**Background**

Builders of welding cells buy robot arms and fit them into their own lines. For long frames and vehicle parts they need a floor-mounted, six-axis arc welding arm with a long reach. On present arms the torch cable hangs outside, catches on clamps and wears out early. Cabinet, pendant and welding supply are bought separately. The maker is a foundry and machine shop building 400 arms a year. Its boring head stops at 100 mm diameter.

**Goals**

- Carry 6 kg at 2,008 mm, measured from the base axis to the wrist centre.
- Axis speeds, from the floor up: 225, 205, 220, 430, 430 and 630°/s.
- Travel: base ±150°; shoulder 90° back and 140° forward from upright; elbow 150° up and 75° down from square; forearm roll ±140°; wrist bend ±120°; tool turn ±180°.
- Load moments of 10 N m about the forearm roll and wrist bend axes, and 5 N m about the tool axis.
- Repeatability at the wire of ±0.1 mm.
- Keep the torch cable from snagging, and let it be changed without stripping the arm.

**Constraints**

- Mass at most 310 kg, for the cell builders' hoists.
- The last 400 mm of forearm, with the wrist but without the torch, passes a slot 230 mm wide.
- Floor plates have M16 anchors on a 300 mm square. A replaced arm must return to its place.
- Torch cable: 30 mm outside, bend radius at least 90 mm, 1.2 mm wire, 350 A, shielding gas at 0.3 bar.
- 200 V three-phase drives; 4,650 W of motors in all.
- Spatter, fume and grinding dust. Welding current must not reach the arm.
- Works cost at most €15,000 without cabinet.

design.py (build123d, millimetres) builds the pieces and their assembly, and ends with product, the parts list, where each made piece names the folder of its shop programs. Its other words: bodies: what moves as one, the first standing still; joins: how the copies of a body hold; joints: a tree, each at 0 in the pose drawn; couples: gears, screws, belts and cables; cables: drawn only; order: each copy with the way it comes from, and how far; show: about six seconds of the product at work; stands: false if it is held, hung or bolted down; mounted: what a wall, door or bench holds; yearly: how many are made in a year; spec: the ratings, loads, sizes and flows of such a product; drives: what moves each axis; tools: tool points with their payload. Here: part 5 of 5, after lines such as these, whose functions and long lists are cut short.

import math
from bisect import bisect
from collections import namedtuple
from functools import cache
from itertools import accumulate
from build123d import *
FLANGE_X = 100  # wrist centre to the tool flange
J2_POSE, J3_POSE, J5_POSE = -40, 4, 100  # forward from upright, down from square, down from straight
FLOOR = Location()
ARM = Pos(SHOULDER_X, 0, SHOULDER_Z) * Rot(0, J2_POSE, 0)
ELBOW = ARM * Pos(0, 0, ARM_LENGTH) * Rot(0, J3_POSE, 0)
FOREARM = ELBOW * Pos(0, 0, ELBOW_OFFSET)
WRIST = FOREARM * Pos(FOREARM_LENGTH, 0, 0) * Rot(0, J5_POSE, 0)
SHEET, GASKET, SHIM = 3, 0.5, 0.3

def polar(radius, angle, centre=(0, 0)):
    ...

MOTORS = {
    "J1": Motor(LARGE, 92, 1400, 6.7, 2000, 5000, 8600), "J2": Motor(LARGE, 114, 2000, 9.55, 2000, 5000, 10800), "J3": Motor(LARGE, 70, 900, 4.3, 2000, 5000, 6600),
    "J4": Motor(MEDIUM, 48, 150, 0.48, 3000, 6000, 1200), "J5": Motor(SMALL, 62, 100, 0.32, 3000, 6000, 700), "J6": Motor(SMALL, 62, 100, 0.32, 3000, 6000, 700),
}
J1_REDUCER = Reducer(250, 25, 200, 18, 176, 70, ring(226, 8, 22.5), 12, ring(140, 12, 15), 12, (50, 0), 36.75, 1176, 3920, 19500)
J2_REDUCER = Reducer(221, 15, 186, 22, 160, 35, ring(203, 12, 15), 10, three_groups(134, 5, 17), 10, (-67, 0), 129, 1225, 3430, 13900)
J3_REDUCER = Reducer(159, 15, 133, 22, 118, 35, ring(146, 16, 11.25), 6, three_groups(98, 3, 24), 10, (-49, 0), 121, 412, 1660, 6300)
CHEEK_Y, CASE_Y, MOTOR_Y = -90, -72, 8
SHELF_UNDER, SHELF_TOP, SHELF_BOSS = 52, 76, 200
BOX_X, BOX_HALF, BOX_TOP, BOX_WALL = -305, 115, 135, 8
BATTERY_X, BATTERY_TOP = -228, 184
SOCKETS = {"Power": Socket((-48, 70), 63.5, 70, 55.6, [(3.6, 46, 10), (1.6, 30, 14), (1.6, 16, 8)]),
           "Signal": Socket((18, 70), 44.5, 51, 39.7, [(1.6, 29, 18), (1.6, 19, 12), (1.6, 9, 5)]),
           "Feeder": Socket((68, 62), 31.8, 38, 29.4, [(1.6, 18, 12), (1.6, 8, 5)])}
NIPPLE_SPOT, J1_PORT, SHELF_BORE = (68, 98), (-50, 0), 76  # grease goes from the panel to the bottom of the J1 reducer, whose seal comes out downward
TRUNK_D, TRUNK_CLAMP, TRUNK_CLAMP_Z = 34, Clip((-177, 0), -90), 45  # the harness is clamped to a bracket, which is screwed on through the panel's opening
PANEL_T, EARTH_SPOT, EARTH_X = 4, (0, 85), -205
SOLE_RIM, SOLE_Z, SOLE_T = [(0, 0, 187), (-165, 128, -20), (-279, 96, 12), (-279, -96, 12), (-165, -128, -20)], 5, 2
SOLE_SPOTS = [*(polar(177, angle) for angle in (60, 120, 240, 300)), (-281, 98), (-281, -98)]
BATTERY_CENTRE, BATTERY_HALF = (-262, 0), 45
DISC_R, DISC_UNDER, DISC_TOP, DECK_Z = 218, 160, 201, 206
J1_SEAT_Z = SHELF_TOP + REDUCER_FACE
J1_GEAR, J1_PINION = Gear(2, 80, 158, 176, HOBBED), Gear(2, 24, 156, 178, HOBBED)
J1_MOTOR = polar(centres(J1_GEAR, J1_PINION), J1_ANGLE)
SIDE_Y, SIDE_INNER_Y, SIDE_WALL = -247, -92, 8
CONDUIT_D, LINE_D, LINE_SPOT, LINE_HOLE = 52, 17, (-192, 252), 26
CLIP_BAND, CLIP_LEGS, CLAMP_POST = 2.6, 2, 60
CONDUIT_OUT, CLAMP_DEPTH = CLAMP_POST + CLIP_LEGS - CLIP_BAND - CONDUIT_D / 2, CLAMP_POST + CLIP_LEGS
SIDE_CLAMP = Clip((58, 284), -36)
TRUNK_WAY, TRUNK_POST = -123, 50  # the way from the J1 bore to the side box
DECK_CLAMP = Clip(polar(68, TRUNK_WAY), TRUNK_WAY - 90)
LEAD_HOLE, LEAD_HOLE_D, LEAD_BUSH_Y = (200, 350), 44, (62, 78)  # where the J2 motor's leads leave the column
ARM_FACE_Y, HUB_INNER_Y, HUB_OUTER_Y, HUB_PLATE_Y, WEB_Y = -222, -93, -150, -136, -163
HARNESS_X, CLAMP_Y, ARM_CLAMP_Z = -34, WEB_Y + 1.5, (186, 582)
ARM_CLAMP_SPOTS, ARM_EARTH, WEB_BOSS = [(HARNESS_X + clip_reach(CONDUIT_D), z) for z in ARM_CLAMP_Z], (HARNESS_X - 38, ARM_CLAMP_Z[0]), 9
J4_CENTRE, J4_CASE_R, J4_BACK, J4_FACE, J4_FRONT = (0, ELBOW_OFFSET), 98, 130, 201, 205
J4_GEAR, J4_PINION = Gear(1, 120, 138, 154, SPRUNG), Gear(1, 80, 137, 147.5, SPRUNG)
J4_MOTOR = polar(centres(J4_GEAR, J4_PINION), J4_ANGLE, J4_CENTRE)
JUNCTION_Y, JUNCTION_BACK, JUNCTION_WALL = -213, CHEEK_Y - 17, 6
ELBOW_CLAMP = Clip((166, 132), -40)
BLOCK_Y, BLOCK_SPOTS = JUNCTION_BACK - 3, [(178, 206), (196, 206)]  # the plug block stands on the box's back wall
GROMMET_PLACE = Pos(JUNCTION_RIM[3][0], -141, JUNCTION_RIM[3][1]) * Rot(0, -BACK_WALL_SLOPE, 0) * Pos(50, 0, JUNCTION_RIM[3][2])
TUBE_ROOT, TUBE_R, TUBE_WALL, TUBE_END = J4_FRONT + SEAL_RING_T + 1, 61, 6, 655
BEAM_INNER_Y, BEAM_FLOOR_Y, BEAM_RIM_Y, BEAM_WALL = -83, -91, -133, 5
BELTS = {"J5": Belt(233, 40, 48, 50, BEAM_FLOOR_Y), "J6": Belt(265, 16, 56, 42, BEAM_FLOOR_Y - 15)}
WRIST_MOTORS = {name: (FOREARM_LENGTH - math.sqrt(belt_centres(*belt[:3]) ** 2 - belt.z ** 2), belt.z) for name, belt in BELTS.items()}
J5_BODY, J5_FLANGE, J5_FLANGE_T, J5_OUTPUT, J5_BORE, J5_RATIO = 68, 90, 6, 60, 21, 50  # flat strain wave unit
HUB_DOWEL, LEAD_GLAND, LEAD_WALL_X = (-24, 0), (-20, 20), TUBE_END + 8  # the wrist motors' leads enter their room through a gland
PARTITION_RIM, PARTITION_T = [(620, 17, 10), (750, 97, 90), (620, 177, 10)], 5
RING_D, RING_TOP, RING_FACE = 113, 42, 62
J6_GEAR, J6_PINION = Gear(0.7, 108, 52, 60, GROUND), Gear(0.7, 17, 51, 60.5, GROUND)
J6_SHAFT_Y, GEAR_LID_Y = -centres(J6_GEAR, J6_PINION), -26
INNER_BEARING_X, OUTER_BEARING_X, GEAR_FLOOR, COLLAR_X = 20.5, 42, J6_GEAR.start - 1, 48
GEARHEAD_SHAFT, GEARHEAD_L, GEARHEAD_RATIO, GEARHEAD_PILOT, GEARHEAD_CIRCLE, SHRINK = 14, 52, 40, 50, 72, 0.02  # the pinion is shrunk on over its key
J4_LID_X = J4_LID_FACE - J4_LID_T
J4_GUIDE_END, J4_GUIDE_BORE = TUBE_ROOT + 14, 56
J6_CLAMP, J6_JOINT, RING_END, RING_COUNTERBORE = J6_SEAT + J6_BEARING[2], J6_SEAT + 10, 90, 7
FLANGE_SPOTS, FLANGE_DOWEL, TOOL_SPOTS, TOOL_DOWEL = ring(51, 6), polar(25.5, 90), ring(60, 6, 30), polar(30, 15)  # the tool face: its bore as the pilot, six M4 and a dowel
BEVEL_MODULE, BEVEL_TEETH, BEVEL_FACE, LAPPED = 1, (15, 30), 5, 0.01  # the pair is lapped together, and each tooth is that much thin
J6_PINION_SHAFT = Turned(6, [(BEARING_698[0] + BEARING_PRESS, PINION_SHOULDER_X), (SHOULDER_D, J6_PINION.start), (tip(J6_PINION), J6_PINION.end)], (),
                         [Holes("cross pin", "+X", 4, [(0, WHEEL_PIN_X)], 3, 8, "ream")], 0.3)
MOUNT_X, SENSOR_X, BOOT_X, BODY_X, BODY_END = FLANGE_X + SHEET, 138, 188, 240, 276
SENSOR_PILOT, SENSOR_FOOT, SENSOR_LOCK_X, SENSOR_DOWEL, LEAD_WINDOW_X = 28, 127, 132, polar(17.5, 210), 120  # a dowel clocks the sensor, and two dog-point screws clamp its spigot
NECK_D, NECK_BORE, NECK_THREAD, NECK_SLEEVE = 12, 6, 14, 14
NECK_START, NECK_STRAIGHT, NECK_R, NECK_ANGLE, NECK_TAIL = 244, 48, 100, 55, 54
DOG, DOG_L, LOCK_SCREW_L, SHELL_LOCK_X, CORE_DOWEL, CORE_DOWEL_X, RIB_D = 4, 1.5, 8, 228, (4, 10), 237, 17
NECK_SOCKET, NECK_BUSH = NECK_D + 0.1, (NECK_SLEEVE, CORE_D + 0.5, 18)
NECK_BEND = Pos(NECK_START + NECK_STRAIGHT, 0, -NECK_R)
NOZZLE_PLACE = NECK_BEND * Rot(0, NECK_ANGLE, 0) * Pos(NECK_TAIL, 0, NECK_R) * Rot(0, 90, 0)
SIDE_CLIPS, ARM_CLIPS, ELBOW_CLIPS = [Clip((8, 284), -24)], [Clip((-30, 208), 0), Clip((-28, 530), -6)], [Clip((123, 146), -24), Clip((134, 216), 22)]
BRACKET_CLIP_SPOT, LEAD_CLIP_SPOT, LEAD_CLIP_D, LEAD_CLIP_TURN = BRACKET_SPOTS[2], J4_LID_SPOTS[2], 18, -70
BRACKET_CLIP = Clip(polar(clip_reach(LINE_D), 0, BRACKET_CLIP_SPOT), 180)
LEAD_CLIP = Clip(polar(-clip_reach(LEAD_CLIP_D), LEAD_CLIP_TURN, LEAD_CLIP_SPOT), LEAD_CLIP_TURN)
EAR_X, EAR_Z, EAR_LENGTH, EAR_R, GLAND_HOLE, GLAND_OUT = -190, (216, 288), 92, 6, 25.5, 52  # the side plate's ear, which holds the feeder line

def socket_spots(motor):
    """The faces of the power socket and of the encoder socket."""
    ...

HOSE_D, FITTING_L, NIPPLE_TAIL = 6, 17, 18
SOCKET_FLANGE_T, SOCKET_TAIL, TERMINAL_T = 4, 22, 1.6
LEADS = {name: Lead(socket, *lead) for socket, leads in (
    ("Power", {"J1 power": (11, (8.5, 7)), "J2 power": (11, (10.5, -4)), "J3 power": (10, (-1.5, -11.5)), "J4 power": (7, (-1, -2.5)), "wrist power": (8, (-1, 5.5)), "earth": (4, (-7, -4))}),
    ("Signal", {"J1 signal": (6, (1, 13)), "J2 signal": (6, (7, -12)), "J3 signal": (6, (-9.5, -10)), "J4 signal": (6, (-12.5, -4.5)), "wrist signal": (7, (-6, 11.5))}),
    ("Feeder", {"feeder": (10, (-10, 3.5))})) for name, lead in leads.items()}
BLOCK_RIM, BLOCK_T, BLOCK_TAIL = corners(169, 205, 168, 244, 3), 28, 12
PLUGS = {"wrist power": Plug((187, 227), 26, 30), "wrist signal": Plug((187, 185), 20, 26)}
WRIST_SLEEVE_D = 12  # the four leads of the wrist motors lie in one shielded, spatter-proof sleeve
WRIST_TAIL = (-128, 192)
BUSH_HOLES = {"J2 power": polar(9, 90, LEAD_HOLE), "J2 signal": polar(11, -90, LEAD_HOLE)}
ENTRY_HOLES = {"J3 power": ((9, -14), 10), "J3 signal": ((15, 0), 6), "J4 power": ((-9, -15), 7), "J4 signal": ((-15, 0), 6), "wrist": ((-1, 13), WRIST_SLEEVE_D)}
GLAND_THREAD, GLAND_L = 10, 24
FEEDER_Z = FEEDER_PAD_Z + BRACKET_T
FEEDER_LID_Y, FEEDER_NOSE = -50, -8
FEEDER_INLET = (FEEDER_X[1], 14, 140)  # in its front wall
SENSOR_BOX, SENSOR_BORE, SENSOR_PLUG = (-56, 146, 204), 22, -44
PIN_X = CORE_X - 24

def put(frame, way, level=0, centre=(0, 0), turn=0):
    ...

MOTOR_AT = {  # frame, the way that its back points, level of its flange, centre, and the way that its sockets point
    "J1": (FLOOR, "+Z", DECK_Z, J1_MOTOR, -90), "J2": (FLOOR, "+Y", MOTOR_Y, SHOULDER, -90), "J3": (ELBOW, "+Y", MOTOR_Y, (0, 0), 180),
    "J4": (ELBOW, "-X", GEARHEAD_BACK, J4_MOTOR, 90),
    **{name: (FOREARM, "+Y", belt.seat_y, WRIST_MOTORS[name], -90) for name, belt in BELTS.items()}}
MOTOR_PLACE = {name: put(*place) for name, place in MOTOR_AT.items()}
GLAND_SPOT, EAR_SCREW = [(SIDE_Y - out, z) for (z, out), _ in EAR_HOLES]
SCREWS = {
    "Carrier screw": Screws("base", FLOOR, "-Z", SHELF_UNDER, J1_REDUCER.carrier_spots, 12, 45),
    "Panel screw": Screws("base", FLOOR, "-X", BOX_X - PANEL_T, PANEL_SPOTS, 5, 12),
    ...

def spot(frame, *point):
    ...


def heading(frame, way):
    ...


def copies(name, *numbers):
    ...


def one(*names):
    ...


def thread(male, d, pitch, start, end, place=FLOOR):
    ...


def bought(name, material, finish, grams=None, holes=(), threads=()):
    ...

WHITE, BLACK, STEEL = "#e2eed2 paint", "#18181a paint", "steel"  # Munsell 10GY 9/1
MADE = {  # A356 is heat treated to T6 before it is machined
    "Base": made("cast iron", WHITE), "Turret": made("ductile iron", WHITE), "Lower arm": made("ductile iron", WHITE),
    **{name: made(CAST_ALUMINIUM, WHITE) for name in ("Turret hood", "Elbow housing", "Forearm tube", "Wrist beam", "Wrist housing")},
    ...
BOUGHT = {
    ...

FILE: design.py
    "Core dowel": bought("insulating glass-epoxy dowel pin {} x {}".format(*CORE_DOWEL), "FR4", "#b9b27a plastic", 0.3),
    "Neck bush": bought("insulating silicone bush {} x {} x {}, 200 C".format(*NECK_BUSH), "silicone", "#2a2320 rubber"),
    "Neck sleeve": bought(f"silicone-coated glass fibre sleeving {NECK_D} x 1, 260 C, 4 kV", "silicone", "#4a4648 rubber"),
    "Contact tip": bought("contact tip M6 for 1.2 mm wire", "copper", "copper", threads=[thread(True, 6, 1, 36, 28)]),
    # screws are grade 12.9 and set with thread locker
    **{name: {"bought": f"ISO4762 M{s.m}x{s.length}", "finish": WHITE if name == "Stop screw" else "blackened steel"} for name, s in SCREWS.items()},
}


def motor_case(name):
    return one(*(f"{name} motor {part}" for part in ("stator", "brake", "encoder")))


def whole_motor(name):
    return motor_case(name) + one(f"{name} motor rotor")


BODIES = {
    "base": one("Base"),
    "turret": one("Turret", "Turret hood", "J1 reducer case", "J1 case O-ring", "Harness tube", "Tube O-ring", "Side plate", "Cable gland", "Gland nut", "Lifting eye-1", "Lifting eye-2", "Stop pad-1", "Stop pad-2",
                  "Window grommet", "Lead bush", "Striker", "Striker buffer", "Harness bush-1", "Harness bush-2", "Trunk post", "Trunk clamp-2", "Side gasket", "Side conduit grommet", "Line grommet",
                  "Line clip", "Clinch nut", "Clinch nut-7", "Conduit clamp", "Clamp post", "Motor O-ring-1", "Motor O-ring-2", "J2 reducer case", "J2 case O-ring")
    + copies("Grease plug", 1, 2, 3) + copies("Hood post", 1, 2, 3) + motor_case("J1") + motor_case("J2"),
    "J1 input": one("J1 reducer input", "J1 centre gear"),
    "J1 rotor": one("J1 motor rotor", "J1 pinion", "J1 pinion washer"),
    "J2 rotor": one("J2 motor rotor", "J2 reducer input"),
    "lower arm": one("Lower arm", "Arm cover", "J2 reducer carrier", "J3 reducer carrier", "Hub O-ring-1", "Hub O-ring-2", "Grease plug-4", "Grease plug-5", "Earth terminal-2", "Stop pad-3")
    + [c for name in ("Carrier dowel", "Line clip", "Clinch nut", "Conduit clamp") for c in copies(name, 2, 3)],
    "elbow": one("Elbow housing", "Elbow cover", "Grommet", "J3 reducer case", "J3 case O-ring", "Motor O-ring-3", "Grease plug-6", "Grease plug-7", "Grease plug-8", "Elbow plug block",
                 "Line clip-4", "Line clip-5", "Line clip-6", "Lead clip", "Clinch nut-4", "Clinch nut-5", "Conduit clamp-4", "Clamp post-2", "Elbow gasket", "Elbow conduit grommet", "J4 gasket", "J4 seal tube", "J4 ring O-ring",
                 "Feeder bracket", "Wire feeder", "J4 gear cover", "Dowel-1", "Dowel-2", "J4 cable guide", "J4 gearhead case", "J4 bearing outer ring", "J4 seal ring", "J4 seal") + motor_case("J3") + motor_case("J4"),
    "J3 rotor": one("J3 motor rotor", "J3 reducer input"),
    "J4 rotor": one("J4 motor rotor", "J4 gearhead input"),
    "J4 pinion": one("J4 gearhead output", "J4 pinion", "J4 pinion washer", "J4 scissor gear", "Scissor pin", "Shaft circlip") + copies("Scissor spring", 1, 2, 3, 4),
    "forearm": one("Forearm tube", "J4 wear sleeve", "J4 ring gear", "J4 inner seal", "Lead gland", "J4 bearing inner ring", "Dowel-3", "Wrist beam", "Beam cover", "Motor plate-1", "Motor plate-2", "J5 belt", "J6 belt", "J5 reducer case") + motor_case("J5") + motor_case("J6"),
    "J5 rotor": one("J5 motor rotor", "J5 motor pulley", "Set screw-1"),
    "J6 rotor": one("J6 motor rotor", "J6 motor pulley", "Set screw-2"),
    "J5 input": one("J5 reducer input", "J5 pulley"),
    "wrist": one("Wrist housing", "J5 reducer output", "Gear lid", "J6 bearing sleeve", "Bearing 698 outer ring", "Bore circlip", "J6 cable guide", "J6 bearing outer ring", "Wrist ring", "J6 seal",
                 "Wrist dowel", "Lid gasket", "J6 seal tube", "J6 input seal", "Sleeve O-ring", "Grease plug-9", "Grease plug-10")
    + copies("Bearing 688 outer ring", 1, 2, 3) + copies("Pinion shim", 1, 2) + copies("Wheel shim", 1, 2),
    "J6 input": one("J6 input shaft", "J6 input spacer", "J6 pulley", "J6 pulley washer", "Bevel pinion", "Pinion pin") + copies("Bearing 688 inner ring", 1, 2),
    "J6 idler": one("J6 pinion shaft", "J6 pinion spacer", "Bevel wheel", "Wheel pin", "Bearing 688 inner ring-3", "Bearing 698 inner ring"),
    "flange": one("Tool flange", "J6 ring gear", "J6 bearing inner ring", "Tool dowel", "Torch insulator", "Torch mount", "Shock sensor", "Sensor boot", "Torch body", "Torch neck", "J6 inner seal",
                  "Wrist dowel-2", "Wrist dowel-3", "Body insulator", "Body shell", "Power pin", "Lock screw-1", "Lock screw-2", "Lock screw-3", "Core dowel", "Neck bush", "Neck sleeve",
                  "Tip holder", "Contact tip", "Nozzle bush", "Nozzle") + copies("Shoulder washer", *range(1, len(TOOL_SPOTS) + 1)),
}
PRESSED = [
    ("Carrier dowel-1", "Base"), ("Carrier dowel-2", "Lower arm"), ("Carrier dowel-3", "Lower arm"), ("Dowel-1", "Elbow housing"), ("Dowel-2", "Elbow housing"), ("Dowel-3", "Forearm tube"),
    ("Tool dowel", "Tool flange"), ("Pinion pin", "J6 input shaft"), ("Wheel pin", "J6 pinion shaft"),
    ("J1 seal", "J1 reducer carrier"), ("J4 seal", "J4 seal ring"), ("J6 seal", "Wrist ring"), ("J4 inner seal", "J4 ring gear"), ("J6 inner seal", "J6 ring gear"),
    ("J4 wear sleeve", "Forearm tube"), ("J4 seal tube", "J4 gear cover"), ("J6 seal tube", "Wrist housing"), ("J6 input seal", "J6 bearing sleeve"), ("J4 pinion", "J4 gearhead output"), ("Scissor pin", "J4 pinion"),
    ("Lead bush", "Turret"), ("Striker", "Turret"), ("Striker buffer", "Striker"), ("Harness bush-1", "Harness tube"), ("Harness bush-2", "Harness tube"),
    ("Wrist dowel-1", "Wrist housing"), ("Wrist dowel-2", "J6 ring gear"), ("Wrist dowel-3", "Torch mount"), ("Torch body", "Body insulator"), ("Body insulator", "Body shell"), ("Core dowel", "Body shell"), ("Neck bush", "Body shell"),
    ("Clinch nut-1", "Side plate"), ("Clinch nut-2", "Arm cover"), ("Clinch nut-3", "Arm cover"), ("Clinch nut-4", "Elbow cover"), ("Clinch nut-5", "Elbow cover"), ("Clinch nut-6", "Trunk bracket"), ("Clinch nut-7", "Side plate"),
    ("Bearing 688 outer ring-1", "J6 bearing sleeve"), ("Bearing 688 outer ring-2", "J6 bearing sleeve"), ("Bearing 688 outer ring-3", "Wrist housing"), ("Bearing 698 outer ring", "Wrist housing"),
    ("Bearing 688 inner ring-1", "J6 input shaft"), ("Bearing 688 inner ring-2", "J6 input shaft"), ("Bearing 688 inner ring-3", "J6 pinion shaft"), ("Bearing 698 inner ring", "J6 pinion shaft"),
]
SNAPPED = [("J4 cable guide", "J4 seal tube"), ("J6 cable guide", "J6 seal tube"), ("Bore circlip", "Wrist housing"), ("Shaft circlip", "J4 pinion")]
SOLDERED = [("Torch neck", "Torch body")]  # with 45 % silver filler


def hinge(name, on, moves, frame, way, centre=(0, 0), level=0, travel=None):
    return {"name": name, "type": "hinge", "on": on, "moves": moves, "at": list(put(frame, way, level, centre).position), "axis": heading(frame, way), **({"range": travel} if travel else {})}


def rotor_hinge(name, on):
    frame, way, level, centre, _ = MOTOR_AT[name]
    return hinge(f"{name} rotor", on, f"{name} rotor", frame, "+" + way[1], centre, level)


def geared(follows, drive, ratio, *between, **more):
    return {"follows": follows, "drive": drive, "ratio": ratio, "between": one(*between), **more}


def drive(name, rated, peak, speed, **more):
    return {"joint": name, "by": one(f"{name} motor stator", f"{name} motor rotor"), "rated": rated, "peak": peak, "speed": speed, "brake": True, **more}


def fit(frame, way, travel, *names):
    return {"put": one(*names), "from": heading(frame, way), "travel": travel}


def led_in(frame, name, *moves):
    """Several straight moves (way, travel), from the piece's place outward."""
    return {"put": one(name), "path": [[c * travel for c in heading(frame, way)] for way, travel in moves]}


def first(*names):
    return {"put": one(*names)}


def screwed(name):
    s = SCREWS[name]
    return fit(s.frame, s.way, s.length + 2, *copies(name))


def stretched(name):
    return {"put": one(name), "in_place": "opened"}  # an O-ring is stretched into its groove, and a belt laid on with its motor slackened


def group(name, *steps):
    return {"group": name, "steps": list(steps)}


def bearing(name, number=1):
    return [f"{name} outer ring-{number}", f"{name} inner ring-{number}"]


def reducer(name):
    return [f"{name} reducer case", f"{name} reducer {'output' if name == 'J5' else 'carrier'}", f"{name} reducer input"]


def main_drive(name, frame, number):
    """Grease outlet, reducer and motor of J2 or J3."""
    return [fit(frame, "+Y", 35, f"Grease plug-{3 * number}"),
            group(f"{name} reducer", first(*reducer(name)), stretched(f"{name} case O-ring")), fit(frame, "-Y", 120, f"@{name} reducer"), screwed(f"{name} case screw"),
            group(f"{name} motor", first(*whole_motor(name)), stretched(f"Motor O-ring-{number + 1}")), fit(frame, "+Y", 80, f"@{name} motor"),
            screwed(f"{name} motor screw"), screwed(f"{name} input screw")]


ORDER = [  # the harness is pulled in and plugged, and the gears greased, before the hood and the covers go on
    first("Base"), fit(FLOOR, "+Z", 15, "Carrier dowel"), fit(FLOOR, "+X", 20, "J1 stop"), screwed("Stop screw"),
    group("J1 reducer", first(*reducer("J1")), stretched("J1 case O-ring"), fit(FLOOR, "+Z", 20, "J1 centre gear"), screwed("J1 gear screw")),
    group("turret", first("Turret"), fit(FLOOR, "-Z", 80, "@J1 reducer"), screwed("J1 case screw"), fit(FLOOR, "-Z", 60, "Striker"), fit(FLOOR, "-Z", 25, "Striker buffer"),
          fit(FLOOR, "+Z", 25, "Lifting eye-1", "Lifting eye-2"), fit(FLOOR, "+Y", 20, "Window grommet", "Lead bush"), fit(FLOOR, "-X", 15, "Line grommet")),
    fit(FLOOR, "+Z", 130, "@turret"), screwed("Carrier screw"),
    group("harness tube", first("Harness tube"), stretched("Tube O-ring"), fit(FLOOR, "+Z", 28, "Harness bush-1")), fit(FLOOR, "+Z", 155, "@harness tube"), screwed("Harness tube screw"),
    fit(FLOOR, "-Z", 90, "J1 seal"), fit(FLOOR, "-Z", 85, "Harness bush-2"), fit(FLOOR, "-Z", 90, "Hose fitting"),
    fit(FLOOR, "-Z", 10, "Sole plate"), fit(FLOOR, "-Z", 10, *copies("Sole screw", *range(1, len(SOLE_SPOTS) + 1))),
    group("trunk clamp", first("Trunk bracket"), fit(FLOOR, "+Z", 5, "Clinch nut-6"), fit(FLOOR, "-Z", 10, "Trunk clamp-1"), screwed("Trunk clamp screw")),
    {"put": ["@trunk clamp"], "path": [[-50, 0, 0], [0, 0, 28], [-100, 0, 0]]}, screwed("Trunk bracket screw"),
    fit(FLOOR, "+Z", 15, "Trunk post"), fit(FLOOR, "+Z", 10, "Trunk clamp-2"), screwed("Deck clamp screw"),
    fit(FLOOR, "+Z", 15, "Grease plug-1", "Grease plug-2", "Stop pad-1"), fit(FLOOR, "+X", 15, "Stop pad-2"),
    group("J1 motor", first(*whole_motor("J1")), stretched("Motor O-ring"), fit(FLOOR, "-Z", 50, "J1 pinion"), fit(FLOOR, "-Z", 10, "J1 pinion washer"), screwed("J1 pinion screw")),
    fit(FLOOR, "+Z", 70, "@J1 motor"), screwed("J1 motor screw"), fit(FLOOR, "+Z", 15, *copies("Hood post", 1, 2, 3)),
    *main_drive("J2", FLOOR, 1),
    group("lower arm", first("Lower arm"), fit(ARM, "+Y", 45, "Carrier dowel-2", "Carrier dowel-3", "Hub O-ring-1", "Hub O-ring-2"), fit(ARM, "-Y", 15, "Grease plug-4", "Grease plug-5"), fit(ARM, "+X", 15, "Stop pad-3")),
    fit(ARM, "-Y", 50, "@lower arm"), screwed("J2 arm screw"),
    group("elbow", first("Elbow housing"), fit(ELBOW * GROMMET_PLACE, "+Z", 12, "Grommet"), *main_drive("J3", ELBOW, 2), fit(ELBOW, "+X", 30, *bearing("J4 bearing")), screwed("J4 bearing screw"),
          group("J4 seal", first("J4 seal ring"), fit(ELBOW, "+X", 15, "J4 seal")), fit(ELBOW, "+X", 10, "J4 ring O-ring"), fit(ELBOW, "+X", 15, "@J4 seal"), screwed("Seal ring screw"),
          fit(ELBOW, "+X", 12, "Grease plug-7"), screwed("Elbow blanking screw"), fit(ELBOW, "-X", 12, "Dowel-1", "Dowel-2"), fit(ELBOW, "-X", 12, "J4 gasket")),
    fit(ELBOW, "+Y", 50, "@elbow"), screwed("J3 arm screw"),
    group("tube", first("Forearm tube"), fit(FOREARM, "-X", 25, "J4 wear sleeve"), screwed("Tube blanking screw")), fit(FOREARM, "+X", 30, "@tube"),
    group("J4 gear", first("J4 ring gear"), fit(FOREARM, "-X", 12, "J4 inner seal")), fit(FOREARM, "-X", 70, "@J4 gear"), screwed("J4 gear screw"), fit(FOREARM, "+X", 12, "Dowel-3"),
    group("J4 pinion", first("J4 pinion"), fit(ELBOW, "+X", 15, "Scissor pin", *copies("Scissor spring", 1, 2, 3, 4)), fit(ELBOW, "+X", 15, "J4 scissor gear"), fit(ELBOW, "+X", 8, "Shaft circlip")),
    group("J4 drive", first("J4 gear cover"), fit(ELBOW, "+X", 15, "J4 seal tube"), fit(ELBOW, "-X", 120, "J4 cable guide"), fit(ELBOW, "-X", 12, "Grease plug-8"),
          fit(ELBOW, "-X", 45, "J4 gearhead case", "J4 gearhead input", "J4 gearhead output"), screwed("Gearhead screw"),
          fit(ELBOW, "+X", 30, "@J4 pinion"), fit(ELBOW, "+X", 12, "J4 pinion washer"), screwed("J4 pinion screw"), fit(ELBOW, "-X", 30, *whole_motor("J4")), screwed("J4 motor screw")),
    fit(ELBOW, "-X", 110, "@J4 drive"), screwed("J4 cover screw"), fit(ELBOW, "-X", 10, "Lead clip"), screwed("Lead clip screw"),
    group("J6 input", first("J6 bearing sleeve"), stretched("Sleeve O-ring"), fit(WRIST, "+Y", 14, *bearing("Bearing 688", 1)), fit(WRIST, "+Y", 60, "J6 input shaft"), fit(WRIST, "-Y", 50, "J6 input spacer"),
          fit(WRIST, "-Y", 16, *bearing("Bearing 688", 2)), fit(WRIST, "+Y", 20, "J6 input seal"), fit(WRIST, "+Y", 20, "Bevel pinion"), fit(WRIST, "+X", 15, "Pinion pin")),
    group("J6 gear", first("J6 ring gear"), fit(WRIST, "-X", 10, "J6 inner seal"), fit(WRIST, "+X", 10, "Wrist dowel-2")), group("J6 output", first(*bearing("J6 bearing")), fit(WRIST, "-X", 20, "@J6 gear")),
    group("wrist ring", first("Wrist ring"), fit(WRIST, "+X", 12, "J6 seal")),
    group("wrist", first("Wrist housing"), fit(WRIST, "+X", 30, "J6 seal tube"), fit(WRIST, "+X", 50, *bearing("Bearing 688", 3)), fit(WRIST, "+X", 45, "J6 pinion spacer"), fit(WRIST, "+X", 30, "Wheel shim-1"),
          fit(WRIST, "+X", 30, *bearing("Bearing 698")), fit(WRIST, "+X", 25, "Wheel shim-2"), fit(WRIST, "+X", 25, "Bore circlip"),
          # the shaft is pressed home against an anvil in the empty bevel room; the wheel is then lowered behind its end, and slid on
          fit(WRIST, "+X", 65, "J6 pinion shaft"), led_in(WRIST, "Bevel wheel", ("-X", INNER_BEARING_X - J6_PINION_SHAFT.start + 0.2), ("+Y", 40)), fit(WRIST, "+Y", 30, "Wheel pin"),
          fit(WRIST, "-Y", 10, "Pinion shim-1", "Wrist dowel-1", "Grease plug-9"), fit(WRIST, "-Y", 25, "@J6 input"), fit(WRIST, "-Y", 55, "Pinion shim-2"),
          fit(WRIST, "+X", 20, "@J6 output"), fit(WRIST, "+X", 25, "@wrist ring"), screwed("Ring screw"), fit(WRIST, "+X", 20, "Tool flange"), screwed("Flange screw"), fit(WRIST, "+X", 10, "Tool dowel")),
    group("beam", first("Wrist beam"), fit(FOREARM, "-X", 15, "Lead gland"), fit(FOREARM, "+Y", 30, *reducer("J5")), screwed("J5 case screw"), fit(FOREARM, "-Y", 35, "J5 pulley"), screwed("J5 pulley screw"),
          fit(WRIST, "+Y", 55, "@wrist"), screwed("Hub screw"), fit(WRIST, "-X", 60, "J6 cable guide"),
          fit(WRIST, "+Y", 10, "Lid gasket"), fit(WRIST, "+Y", 10, "Gear lid"), screwed("Gear lid screw"), fit(WRIST, "+Y", 10, "Grease plug-10"),
          *[step for number, name in enumerate(BELTS, 1) for step in (
              group(f"{name} motor", first(*whole_motor(name)), fit(FOREARM, "-Y", 30, f"Motor plate-{number}"), screwed(f"{name} motor screw"),
                    fit(FOREARM, "-Y", 25, f"{name} motor pulley"), fit(FOREARM, "+X", 25, f"Set screw-{number}")),
              fit(FOREARM, "-Y", 160, f"@{name} motor"), screwed(f"{name} plate screw"))],
          stretched("J5 belt"), fit(WRIST, "-Y", 20, "J6 pulley"), fit(WRIST, "-Y", 10, "J6 pulley washer"), screwed("J6 pulley screw"), stretched("J6 belt")),
    fit(FOREARM, "+X", 35, "@beam"), screwed("Lower beam screw"), screwed("Upper beam screw"), fit(FOREARM, "-Y", 10, "Beam cover"), screwed("Beam cover screw"),
    fit(ARM, "-Y", 65, "Conduit clamp-2", "Conduit clamp-3"), screwed("Arm clamp screw"), fit(ARM, "-Y", 65, "Earth terminal-2"), screwed("Arm earth screw"),
    group("arm cover", first("Arm cover"), fit(ARM, "+Y", 5, "Clinch nut-2", "Clinch nut-3")), fit(ARM, "-Y", 10, "@arm cover"), screwed("Arm cover screw"),
    fit(ARM, "-Y", 10, "Line clip-2", "Line clip-3"), screwed("Arm clip screw"),
    fit(FLOOR, "+Z", 200, "Turret hood"), screwed("Hood screw"),
    fit(FLOOR, "-Y", 70, "Conduit clamp", "Side conduit grommet"), fit(FLOOR, "-Y", 70, "Clamp post"), fit(FLOOR, "-Y", 10, "Side gasket"),
    group("side plate", first("Side plate"), fit(FLOOR, "+Y", 5, "Clinch nut"), fit(FLOOR, "-X", 5, "Clinch nut-7"), fit(FLOOR, "+X", 15, "Cable gland"), fit(FLOOR, "-X", 12, "Gland nut"), screwed("Ear screw")),
    fit(FLOOR, "-Y", 15, "@side plate"), screwed("Side plate screw"), screwed("Side plate bolt"), screwed("Side clamp screw"), fit(FLOOR, "-Y", 10, "Line clip"), screwed("Side clip screw"),
    fit(ELBOW, "-Y", 110, "Elbow plug block"), screwed("Elbow block screw"),
    fit(ELBOW, "-Y", 70, "Conduit clamp-4", "Elbow conduit grommet"), fit(ELBOW, "-Y", 70, "Clamp post-2"), fit(ELBOW, "-Y", 10, "Elbow gasket"),
    group("elbow cover", first("Elbow cover"), fit(ELBOW, "+Y", 5, "Clinch nut-4", "Clinch nut-5")),
    fit(ELBOW, "-Y", 15, "@elbow cover"), screwed("Elbow cover screw"), screwed("Elbow clamp screw"), fit(ELBOW, "-Y", 10, "Line clip-4", "Line clip-5"), screwed("Elbow clip screw"),
    group("panel", first("Connector panel"), fit(FLOOR, "-X", 30, *(f"{name} socket" for name in SOCKETS), "Grease nipple"), screwed("Socket screw")),
    fit(FLOOR, "-X", 110, "Earth terminal"), screwed("Earth screw"), fit(FLOOR, "-X", 30, "@panel"), screwed("Panel screw"),
    group("battery", first("Battery lid"), fit(FLOOR, "-Z", 10, "Battery pack"), screwed("Battery screw")), fit(FLOOR, "+Z", 30, "@battery"), screwed("Lid screw"),
    group("feeder", first("Feeder bracket"), fit(ELBOW, "+Z", 10, "Wire feeder"), screwed("Feeder screw")), fit(ELBOW, "-X", 110, "@feeder"), screwed("Bracket screw"),
    fit(ELBOW, "+Z", 10, "Line clip-6"), screwed("Bracket clip screw"),
    fit(WRIST, "+X", 15, "Torch insulator"), fit(WRIST, "+X", 15, "Torch mount"), fit(WRIST, "+X", 45, *copies("Shoulder washer", *range(1, len(TOOL_SPOTS) + 1))), screwed("Torch screw"),
    fit(WRIST, "+X", 10, "Wrist dowel-3"), fit(WRIST, "+X", 20, "Shock sensor", "Sensor boot"), fit(WRIST, "+Y", 12, "Lock screw-2"), fit(WRIST, "+Z", 12, "Lock screw-3"),
    group("neck", first("Torch neck"), fit(WRIST, "-X", 25, "Torch body"), {"put": one("Neck sleeve"), "along": "Torch neck-1"}, {"put": one("Neck bush"), "along": "Torch neck-1"}),
    # the power hose is drawn out through the boot, screwed into the torch body with its pin, and pushed back
    group("torch body", first("Body shell"), fit(WRIST, "-X", 65, "Body insulator"), fit(WRIST, "+X", 65, "@neck"), fit(WRIST, "+Y", 15, "Core dowel"), fit(WRIST, "-X", 25, "Power pin")),
    fit(WRIST, "+X", 55, "@torch body"), fit(WRIST, "+Y", 12, "Lock screw-1"),
    *[fit(WRIST * NOZZLE_PLACE, "+Z", travel, name) for name, travel in (("Tip holder", 15), ("Nozzle bush", 55), ("Contact tip", 12), ("Nozzle", 90))],
]

# Electrics. The controller stands in a cabinet of its own and reaches the three base sockets.
#   200 V three-phase from its six servo amplifiers, through the power socket and a power lead for each of J1 to J4 and one for the wrist. Rated and peak: J1 10.6 and 32 A, J2 15.2 and 46 A, J3 6.8 and 21 A,
#     which take ten 50 A poles with the earth wire; J4 1.4 and 4.2 A, J5 and J6 0.9 and 2.7 A, which take nine 13 A poles.
#   24 V 3.5 A from its brake outputs, through twelve more 13 A poles of the power socket: each motor's spring-applied brake, on two cores of that motor's power lead.
#   5 V 1 A and six serial lines from its encoder inputs, through 24 poles of the signal socket: each absolute encoder, on a signal lead beside its motor's power lead;
#     3.6 V from the battery pack, on two more cores, keeps the turns counted.
#   24 V 5 A from its wire feed unit, through 12 poles of the feeder socket and the feeder lead, which climbs the arm inside the feeder line: feeder motor (2 cores), feeder encoder (4), gas valve (2),
#     and both contacts of the shock sensor (4), whose lead goes on from the feeder inside the torch cable.
#   The shock sensor and the stop buttons of cabinet and pendant open its two-channel stop circuit, which drops the amplifiers' contactors and the brake supply.
#   The earth wire has a screw of its own in the base and in the lower arm, and reaches turret, elbow and forearm through their motors' power leads.
#   Welding current (350 A), gas and wire enter at the back of the feeder, and pass down the power hose in the torch cable to the power pin. Only that pin, the torch body's core,
#     the sleeved neck, tip holder and contact tip carry the current: shell, sensor, mount and nozzle are dead, and a second insulator parts them from the arm.
def on(body, frame, *points):
    """Points of a cable that move with that body: (x, y, z), or (x, y, z, and the direction there)."""
    return [(body, Vector(spot(frame, *p[:3])), Vector(spot(frame, *p[3:])) - frame.position if p[3:] else None) for p in points]


def directions(points):
    places = [place for _, place, _ in points]
    return [(way or sum((b - a).normalized() for a, b in zip(places[max(k - 1, 0):k + 1], places[max(k, 1):k + 2]))).normalized() for k, (_, _, way) in enumerate(points)]


def cable(d, *stretches, finish="black rubber"):
    points = [point for stretch in stretches for point in stretch]
    return {"d": d, "finish": finish, "through": [[body, list(place), list(way)] for (body, place, _), way in zip(points, directions(points))]}

def rounded(radius, *turns):
    """Points along straight runs from turn to turn, joined by bends of this radius, or of the turn's fourth number."""
    places = [Vector(turn[:3]) for turn in turns]
    ways = [(b - a).normalized() for a, b in zip(places, places[1:])]
    points = [(places[0], ways[0])]
    for turn, place, come, go in zip(turns[1:], places[1:], ways, ways[1:]):
        r, angle, inward = (*turn, radius)[3], math.radians(come.get_angle(go)), (go - come * come.dot(go)).normalized()
        start, count = place - come * r * math.tan(angle / 2), math.ceil(angle / math.radians(46))
        for a in (angle * k / count for k in range(count + 1)):
            points.append((start + come * r * math.sin(a) + inward * r * (1 - math.cos(a)), come * math.cos(a) + inward * math.sin(a)))
    points.append((places[-1], ways[-1]))
    return [(*place, *way) for k, (place, way) in enumerate(points) if k == len(points) - 1 or (points[k + 1][0] - place).length > 0.5]


def in_clip(clip, y, beyond=0):
    (x, z), (along_x, along_z) = polar(beyond, clip.turn + 90, clip.centre), polar(1, clip.turn + 90)
    return (x, y, z, along_x, 0, along_z)


def at_socket(name, body, number):
    """The end of a lead in a motor's power socket (0) or encoder socket (1)."""
    return on(body, MOTOR_PLACE[name], (*socket_spots(MOTORS[name])[number], -1, 0, 0))


def in_grommet(name, depth=JUNCTION_WALL / 2):
    return spot(GROMMET_PLACE, *ENTRY_HOLES[name][0], -depth)


def in_bush(name):
    x, z = BUSH_HOLES[name]
    return [(x, y, z, 0, 1, 0) for y in LEAD_BUSH_Y]


def torch_cable(low=0):
    """From the feeder to the wrist, so far below the middle of the outer hose. A wave in the tube and a bow beside the beam hold the length that keeps its radius at 90 at both ends of J5."""
    z = PARTITION_RIM[1][1] - PARTITION_RIM[1][2] - PARTITION_T - TORCH_CABLE_D / 2
    mouth = spot(FOREARM.inverse() * WRIST, RING_TOP, 0, 0)
    middle = rounded(TORCH_R, (J4_GUIDE_END, 0, 0), *TORCH_WAVE, (TUBE_END - 22, 0, z), (811, 0, z, 110), *TORCH_BOW, spot(FOREARM.inverse() * WRIST, -8, 0, 0), mouth)
    lane = [(*(Vector(p[:3]) + Vector(0, 1, 0).cross(Vector(p[3:])).normalized() * low), *p[3:]) for p in middle]
    return on("elbow", FOREARM, (FEEDER_NOSE, 0, -low, 1, 0, 0), lane[0]) + on("forearm", FOREARM, *lane[1:-3]) + on("wrist", FOREARM, *lane[-2:])


def in_lane(line, lane):
    """The points of a lead that keeps its lane in the bundle along that line."""
    up, points = Vector(0, 0, 1), []
    for (body, place, _), way in zip(line, directions(line)):
        up = (up - way * up.dot(way)).normalized()
        points.append((body, place + way.cross(up) * lane[0] + up * lane[1], way))
    return points


def lead(name, line, *stretches, **look):
    """From its base socket, along a line of the bundle, and on by itself."""
    socket, d, (right, up) = LEADS[name]
    y, z = SOCKETS[socket].spot
    return cable(d, on("base", FLOOR, (PANEL_TAIL, y - right, z + up, 1, 0, 0)), in_lane(line, (right, up)), *stretches, **look)


def branch(name, line, frame, run, *turns):
    """A lead leaves the end of the bundle: so far straight on, and then from turn to turn."""
    body, start, way = in_lane(line, LEADS[name].lane)[-1]
    return on(body, frame, *rounded(BEND * LEADS[name].d, *[spot(frame.inverse(), *place) for place in (start, start + way * run)], *turns)[1:])


def turret_lead(name, turns, *stretches):
    return lead(name, J1_LOOP, branch(name, J1_LOOP, FLOOR, *turns), *stretches)


def elbow_lead(name, run, out, lane, *way):
    """From the conduit's end, so far out of the grommet, through its lane in the lead clip (toward the J4 cover, toward the screw), and round to its motor."""
    x, centre = J4_LID_X - CLIP_BAND - LEAD_CLIP_D / 2 + lane[0], polar(lane[1], LEAD_CLIP.turn, LEAD_CLIP.centre)
    clipped = [(x, *polar(along, LEAD_CLIP.turn + 90, centre)) for along in (-44, 8)]
    return lead(name, TO_ELBOW, branch(name, TO_ELBOW, ELBOW, run, in_grommet(name, 24), in_grommet(name, -out), *clipped), on("elbow", ELBOW, *way), at_socket(name[:2], "elbow", int("signal" in name)))


def plugged_lead(name):
    (x, z), _, length = PLUGS[name]
    back = BLOCK_Y - BLOCK_T - length
    return lead(name, TO_ELBOW, branch(name, TO_ELBOW, ELBOW, 7, (x, back - 34, z), (x, back, z)))


def wrist_lead(name, number, side, *loop):
    """Out of the sleeve, round a loop that lets its plug come out of the beam with the motor, to the side of that motor's socket."""
    (x_motor, z_motor), (reach, _, level), d = WRIST_MOTORS[name], socket_spots(MOTORS[name])[number], (5, 4)[number]
    y, z, (gland_y, gland_z) = BELTS[name].seat_y + level, z_motor - reach + 1, polar(3.2, side, LEAD_GLAND)
    return cable(d, on("forearm", FOREARM, *rounded(BEND * d, (TUBE_END - 4, gland_y, gland_z), (loop[0][0], gland_y, gland_z), *loop, (loop[-1][0], y, z), (x_motor + math.copysign(3, loop[-1][0] - x_motor), y, z))))


LOOP_R, RISE_R, LOOP_Z, LEAD_LANE = 68, 58, SOLE_Z + TRUNK_D / 2, 11
BEND = 3.2  # the least radius of a fixed lead, in diameters
TORCH_CABLE_D, TORCH_R, TORCH_WAVE, TORCH_BOW = 30, 96, [(262, 0, 0), (352, 47, -14), (516, -46, -14)], [(889, -20, 109), (1015, -4, 109)]
WRIST_SLEEVE = (on("elbow", ELBOW, (BLOCK_RIM[0][0] - BLOCK_RIM[0][2] - BLOCK_TAIL, *WRIST_TAIL, -1, 0, 0)) + on("elbow", ELBOW, (*in_grommet("wrist"), *heading(GROMMET_PLACE, "+Z")), (62, -70, 206, 0, 1, 0)) + on("elbow", FOREARM, *[(x, *polar(21.5, 125), 1, 0, 0) for x in (J4_LID_X - 5, J4_GUIDE_END)])
                + on("forearm", FOREARM, *[(x, *LEAD_GLAND, 1, 0, 0) for x in (TUBE_END - 4 - GLAND_L, TUBE_END - 4 + GLAND_THREAD)]))
PANEL_TAIL, LINE_OUT, ARM_CONDUIT_Y = BOX_X - PANEL_T + SOCKET_TAIL, SHEET + CLIP_BAND + LINE_D / 2, CLAMP_Y - CLIP_BAND - CONDUIT_D / 2
CONDUIT_START, CONDUIT_END = in_clip(SIDE_CLAMP, SIDE_Y + CONDUIT_OUT), in_clip(ELBOW_CLAMP, JUNCTION_Y + CONDUIT_OUT)
SHOULDER_LOOP = on("turret", FLOOR, CONDUIT_START, in_clip(SIDE_CLAMP, SIDE_Y + CONDUIT_OUT, 45), (168, -234, 405), (188, -234, 473)) + on("lower arm", ARM, (0, -220, 27))
LINE_TURN = [(*polar((LINE_SPOT[0] - GLAND_SPOT[0]) / 2, angle, (EAR_X - 19, (LINE_SPOT[0] + GLAND_SPOT[0]) / 2)), LINE_SPOT[1], *polar(1, angle + 90), 0) for angle in range(90, 271, 45)]
CONDUIT = SHOULDER_LOOP + on("lower arm", ARM, *[(HARNESS_X, ARM_CONDUIT_Y, z, 0, 0, 1) for z in ARM_CLAMP_Z], (-35, -185, 710)) + on("elbow", ELBOW, (8, -177, 17), in_clip(ELBOW_CLAMP, JUNCTION_Y + CONDUIT_OUT, -42), CONDUIT_END)
BRACKET_LINE = (*BRACKET_CLIP.centre, FEEDER_Z + CLIP_BAND + LINE_D / 2, 0, 1, 0)
# The loop at the elbow stands outward, and comes back under the rear corner of the cable box. A cable tie holds its two legs together there
FEEDER_LINE = (on("turret", FLOOR, (-172, *LINE_SPOT, -1, 0, 0), *LINE_TURN, (EAR_X + 22, *GLAND_SPOT, 1, 0, 0), (-62, -280, 209), (-24, -271, 224), in_clip(SIDE_CLIPS[0], SIDE_Y - LINE_OUT), (180, -305, 449))
               + on("lower arm", ARM, (8, -290, 18), *[in_clip(clip, ARM_FACE_Y - LINE_OUT) for clip in ARM_CLIPS], (-34, -231, 715))
               + on("elbow", ELBOW, (15, -222, 43), *[in_clip(clip, JUNCTION_Y - LINE_OUT) for clip in ELBOW_CLIPS], (80, -232, 278), (25, -256, 263), (18, -269, 201), (88, -228, 142), (100, -127, 130),
                    BRACKET_LINE, (30, *FEEDER_INLET[1:], -1, 0, 0), (*FEEDER_INLET, -1, 0, 0)))
# Between the trunk clamps 0.9 m of the bundle lie free, in a loop on the sole plate and up the J1 bore, to take the twist. No lead bends there at under four diameters
BASE_CLAMP_Z, DECK_CLAMP_Z = TRUNK_CLAMP_Z - CLIP_BAND - TRUNK_D / 2, DECK_Z + TRUNK_POST + CLIP_BAND + TRUNK_D / 2
LOOP_CENTRE, DECK_R = polar(LOOP_R, TRUNK_WAY + 90, polar(-RISE_R, TRUNK_WAY)), math.hypot(*DECK_CLAMP.centre)
J1_LOOP = (on("base", FLOOR, *[(TRUNK_CLAMP.centre[0] + x, 0, BASE_CLAMP_Z, 1, 0, 0) for x in (-12, 12)], *[(*polar(LOOP_R, way - 90, LOOP_CENTRE), LOOP_Z, *polar(1, way), 0) for way in range(TRUNK_WAY + 120, TRUNK_WAY + 360, 40)],
              *rounded(RISE_R, (*polar(-RISE_R, TRUNK_WAY), LOOP_Z), (0, 0, LOOP_Z), (0, 0, LOOP_Z + RISE_R)))
           + on("turret", FLOOR, *rounded(DECK_R, (0, 0, DECK_CLAMP_Z - DECK_R), (0, 0, DECK_CLAMP_Z), (*DECK_CLAMP.centre, DECK_CLAMP_Z))))
BOX_BEND = rounded(52, (*DECK_CLAMP.centre, DECK_CLAMP_Z), (CONDUIT_START[1] / math.tan(math.radians(TRUNK_WAY)), CONDUIT_START[1], DECK_CLAMP_Z, 60),
                   in_clip(SIDE_CLAMP, CONDUIT_START[1], -42)[:3], CONDUIT_START[:3])
TO_ARM, TO_ELBOW = [J1_LOOP + on("turret", FLOOR, *BOX_BEND[1:-1]) + conduit for conduit in (SHOULDER_LOOP, CONDUIT)]
EARTH = "#9ac42c plastic"
CABLES = [
    # The conduit and the feeder line cross J2 and J3 on the axes, and are 15 to 40 longer there than the widest span of their clamps.
    # The conduit is a corrugated sleeve, made to bend at 1.5 diameters; its leads lie loose in it, and keep five diameters and more.
    cable(CONDUIT_D, CONDUIT, finish="#1c1c20 rubber"),
    cable(LINE_D, FEEDER_LINE),
    # the torch cable's outer hose, and in it the power hose and the shock sensor's lead
    cable(TORCH_CABLE_D, torch_cable(), on("flange", WRIST, (MOUNT_X, 0, 0, 1, 0, 0))),
    cable(18, torch_cable(), on("flange", WRIST, (PIN_X, 0, 0, 1, 0, 0))),
    cable(4, torch_cable(LEAD_LANE), on("flange", WRIST, (LEAD_WINDOW_X - 10, 0, -LEAD_LANE, 1, 0, 0), (LEAD_WINDOW_X + 4, 0, -26, 0, 0, -1), (SENSOR_BOX[1] - 4, 0, SENSOR_PLUG, 1, 0, 0))),
    # the steel liner that leads the wire from the power pin to the contact tip
    cable(4, on("flange", WRIST, (PIN_X, 0, 0, 1, 0, 0)), *[on("flange", WRIST * NECK_BEND * Rot(0, NECK_ANGLE * k / 3, 0), (0, 0, NECK_R, 1, 0, 0)) for k in range(4)],
          on("flange", WRIST * NOZZLE_PLACE, (0, 0, 27, 0, 0, 1)), finish="steel"),
    # the earth wires, battery lead and grease hose
    cable(4, on("base", FLOOR, (PANEL_TAIL, SOCKETS["Power"].spot[0], SOCKETS["Power"].spot[1] + 22, 1, 0, 0), (EARTH_X - TERMINAL_T, EARTH_SPOT[0] - 6, EARTH_SPOT[1], 1, 0.4, 0)), finish=EARTH),
    lead("earth", TO_ARM, on("lower arm", ARM, (ARM_EARTH[0] + 14, ARM_CONDUIT_Y, ARM_EARTH[1] - 28), (ARM_EARTH[0], CLAMP_Y - TERMINAL_T, ARM_EARTH[1] - 6, 0, 1, 0.6)), finish=EARTH),  # inside the conduit
    cable(4, on("base", FLOOR, (BATTERY_CENTRE[0], 20, BATTERY_TOP - 22, 0, 0, -1), (BATTERY_CENTRE[0], 20, 110, 0, 0, -1), (PANEL_TAIL, SOCKETS["Signal"].spot[0], SOCKETS["Signal"].spot[1] + 16, -1, 0, 0))),
    cable(HOSE_D, on("base", FLOOR, (BOX_X - PANEL_T + NIPPLE_TAIL, *NIPPLE_SPOT, 1, 0, 0), (-200, 38, 44, 1, -0.2, -0.2), *rounded(20, (-110, 36, 34), (J1_PORT[0], 42, 34), (*J1_PORT, 34), (*J1_PORT, SHELF_TOP - FITTING_L))),
          finish="white plastic"),
    # the leads of the harness
    turret_lead("J1 power", (24, (-150, -60, 240), (-150, -28, 324), (J1_MOTOR[0], -28, 316), (J1_MOTOR[0], 12, 316)), at_socket("J1", "turret", 0)),
    turret_lead("J1 signal", (16, (-100, -62, 325), (-100, 0, 340), (J1_MOTOR[0], 5, 355), (J1_MOTOR[0], 30, 355)), at_socket("J1", "turret", 1)),
    turret_lead("J2 power", (70, (-112, -180, 232), (-26, -185, 232), (-26, -52, 236), (40, -28, 248)), on("turret", FLOOR, (110, -22, 278), *in_bush("J2 power")), at_socket("J2", "turret", 0)),
    turret_lead("J2 signal", (50, (-84, -160, 230), (-40, -160, 230), (-40, -44, 228), (40, -16, 234)), on("turret", FLOOR, (116, -16, 256), *in_bush("J2 signal")), at_socket("J2", "turret", 1)),
    turret_lead("feeder", (42, (-66, -128, 304), (-104, -180, 306), (-136, *LINE_SPOT), (-170, *LINE_SPOT)), FEEDER_LINE),
    elbow_lead("J3 power", 30, 49, (-2.8, -2.8), (62, 58, 274), (-30, 136, 130, -0.6, 0, -1), (-122, 110, 42, 0, -0.2, -1)),
    elbow_lead("J3 signal", 20, 30, (5.3, -2.5), (86, 54, 272), (-38, 148, 136, -0.6, 0, -1), (-112, 140, 42, 0, -0.2, -1)),
    elbow_lead("J4 power", 22, 25, (3.9, 3.9), (72, 30, 264)),
    elbow_lead("J4 signal", 21, 28, (-2.5, 5.3), (62, 26, 264)),
    *[plugged_lead(name) for name in PLUGS],
    cable(WRIST_SLEEVE_D, WRIST_SLEEVE, finish="#8a3b2a rubber"),
    wrist_lead("J5", 0, 225, (679, -69, 11), (786, -69, 19)), wrist_lead("J5", 1, 315, (679, 42, 11), (740, 40, 18)),
    wrist_lead("J6", 0, 135, (678, -63, 18), (730, -63, 18)), wrist_lead("J6", 1, 45, (676, 30, 19), (722, 30, 19)),
]

product = {
    "name": "Six-axis long-reach arc welding robot with hollow wrist",
    "yearly": 400,
    "pieces": {**{name: {"folder": name.lower().replace(" ", "_"), **piece} for name, piece in MADE.items()}, **BOUGHT},
    "bodies": {body: parts + [c for name, s in SCREWS.items() if s.body == body for c in copies(name)] for body, parts in BODIES.items()},
    "joins": [[*one(a, b), kind] for kind, pairs in (("press", PRESSED), ("snap", SNAPPED), ("solder", SOLDERED)) for a, b in pairs],
    "joints": [
        hinge("J1", "base", "turret", FLOOR, "+Z", level=J1_SEAT_Z, travel=[-170, 170]),
        hinge("J2", "turret", "lower arm", ARM, "+Y", level=CASE_Y, travel=[-100 - J2_POSE, 155 - J2_POSE]),
        hinge("J3", "lower arm", "elbow", ELBOW, "+Y", level=CASE_Y, travel=[-170 - J3_POSE, 85 - J3_POSE]),
        hinge("J4", "elbow", "forearm", FOREARM, "+X", level=J4_FRONT, travel=[-155, 155]),
        hinge("J5", "forearm", "wrist", WRIST, "+Y", level=BEAM_INNER_Y, travel=[-135 - J5_POSE, 135 - J5_POSE]),
        hinge("J6", "wrist", "flange", WRIST, "+X", level=J6_JOINT, travel=[-205, 205]),
        hinge("J1 input", "turret", "J1 input", FLOOR, "+Z", level=J1_SEAT_Z), hinge("J4 pinion", "elbow", "J4 pinion", ELBOW, "+X", J4_MOTOR, J4_LID_X),
        hinge("J5 input", "forearm", "J5 input", WRIST, "+Y", level=BEAM_FLOOR_Y), hinge("J6 input", "wrist", "J6 input", WRIST, "+Y", level=BEAM_FLOOR_Y),
        hinge("J6 idler", "wrist", "J6 idler", WRIST, "+X", (J6_SHAFT_Y, 0), RING_TOP),
        *[rotor_hinge(name, on) for name, on in zip(MOTORS, ("turret", "turret", "elbow", "elbow", "forearm", "forearm"))],
    ],
    "couples": [
        geared("J1 input", "J1", J1_REDUCER.ratio, "J1 reducer input", "J1 reducer carrier", unit=True),
        geared("J1 rotor", "J1 input", -J1_GEAR.teeth / J1_PINION.teeth, "J1 pinion", "J1 centre gear"),
        geared("J2 rotor", "J2", J2_REDUCER.ratio, "J2 reducer input", "J2 reducer carrier", unit=True),
        geared("J3 rotor", "J3", -J3_REDUCER.ratio, "J3 reducer input", "J3 reducer carrier", unit=True),
        geared("J4 pinion", "J4", -J4_GEAR.teeth / J4_PINION.teeth, "J4 pinion", "J4 ring gear"),
        geared("J4 rotor", "J4 pinion", GEARHEAD_RATIO, "J4 gearhead input", "J4 gearhead output", unit=True),
        geared("J5 input", "J5", -J5_RATIO, "J5 reducer input", "J5 reducer output", unit=True),
        geared("J6 idler", "J6", -J6_GEAR.teeth / J6_PINION.teeth, "J6 pinion shaft", "J6 ring gear"),
        geared("J6 input", "J6 idler", BEVEL_TEETH[1] / BEVEL_TEETH[0], "Bevel pinion", "Bevel wheel"),
        # the J6 belt drives a shaft on the J5 axis, so its motor also turns with J5 to keep the flange still
        *[{"follows": f"{name} rotor", "drive": f"{name} input", "between": one(f"{name} motor pulley", f"{name} pulley"), "belt": f"{name} belt-1"} for name in BELTS],
    ],
    "drives": [drive("J1", 650, 1950, 225), drive("J2", 980, 2900, 205), drive("J3", 410, 1000, 220), drive("J4", 20, 60, 430), drive("J5", 14, 39, 430), drive("J6", 11, 20, 630, **{"with": "J5"})],
    "tools": [{"on": "Tool flange-1", "at": spot(WRIST, FLANGE_X, 0, 0), "payload_kg": 6}],
    "cables": CABLES,
    "order": ORDER,
    "show": [
        {"move": {"J1": -35, "J2": 62, "J3": 22, "J4": 25, "J5": -70, "J6": -40}, "seconds": 1.4},
        {"move": {"J1": 25, "J2": 62, "J3": 22, "J4": -25, "J5": -70, "J6": 40}, "seconds": 2, "steady": True},
        {"move": {"J1": 70, "J2": 25, "J3": 10, "J4": -90, "J5": -110, "J6": 180}, "seconds": 1.2},
        {"move": {"J1": 0, "J2": 0, "J3": 0, "J4": 0, "J5": 0, "J6": 0}, "seconds": 1.4},
    ],
    "stands": False,
    "mounted": ["Base-1"],
    "spec": {"grams": 278000, "volts": 200, "watts": 4650,
             "flows": [{"of": "shielding gas", "bar": 0.3, "in": spot(WRIST, PIN_X + 2, 0, 0), "out": spot(WRIST * NOZZLE_PLACE, 5, 0, 72), "bore": 1.5}]},
}
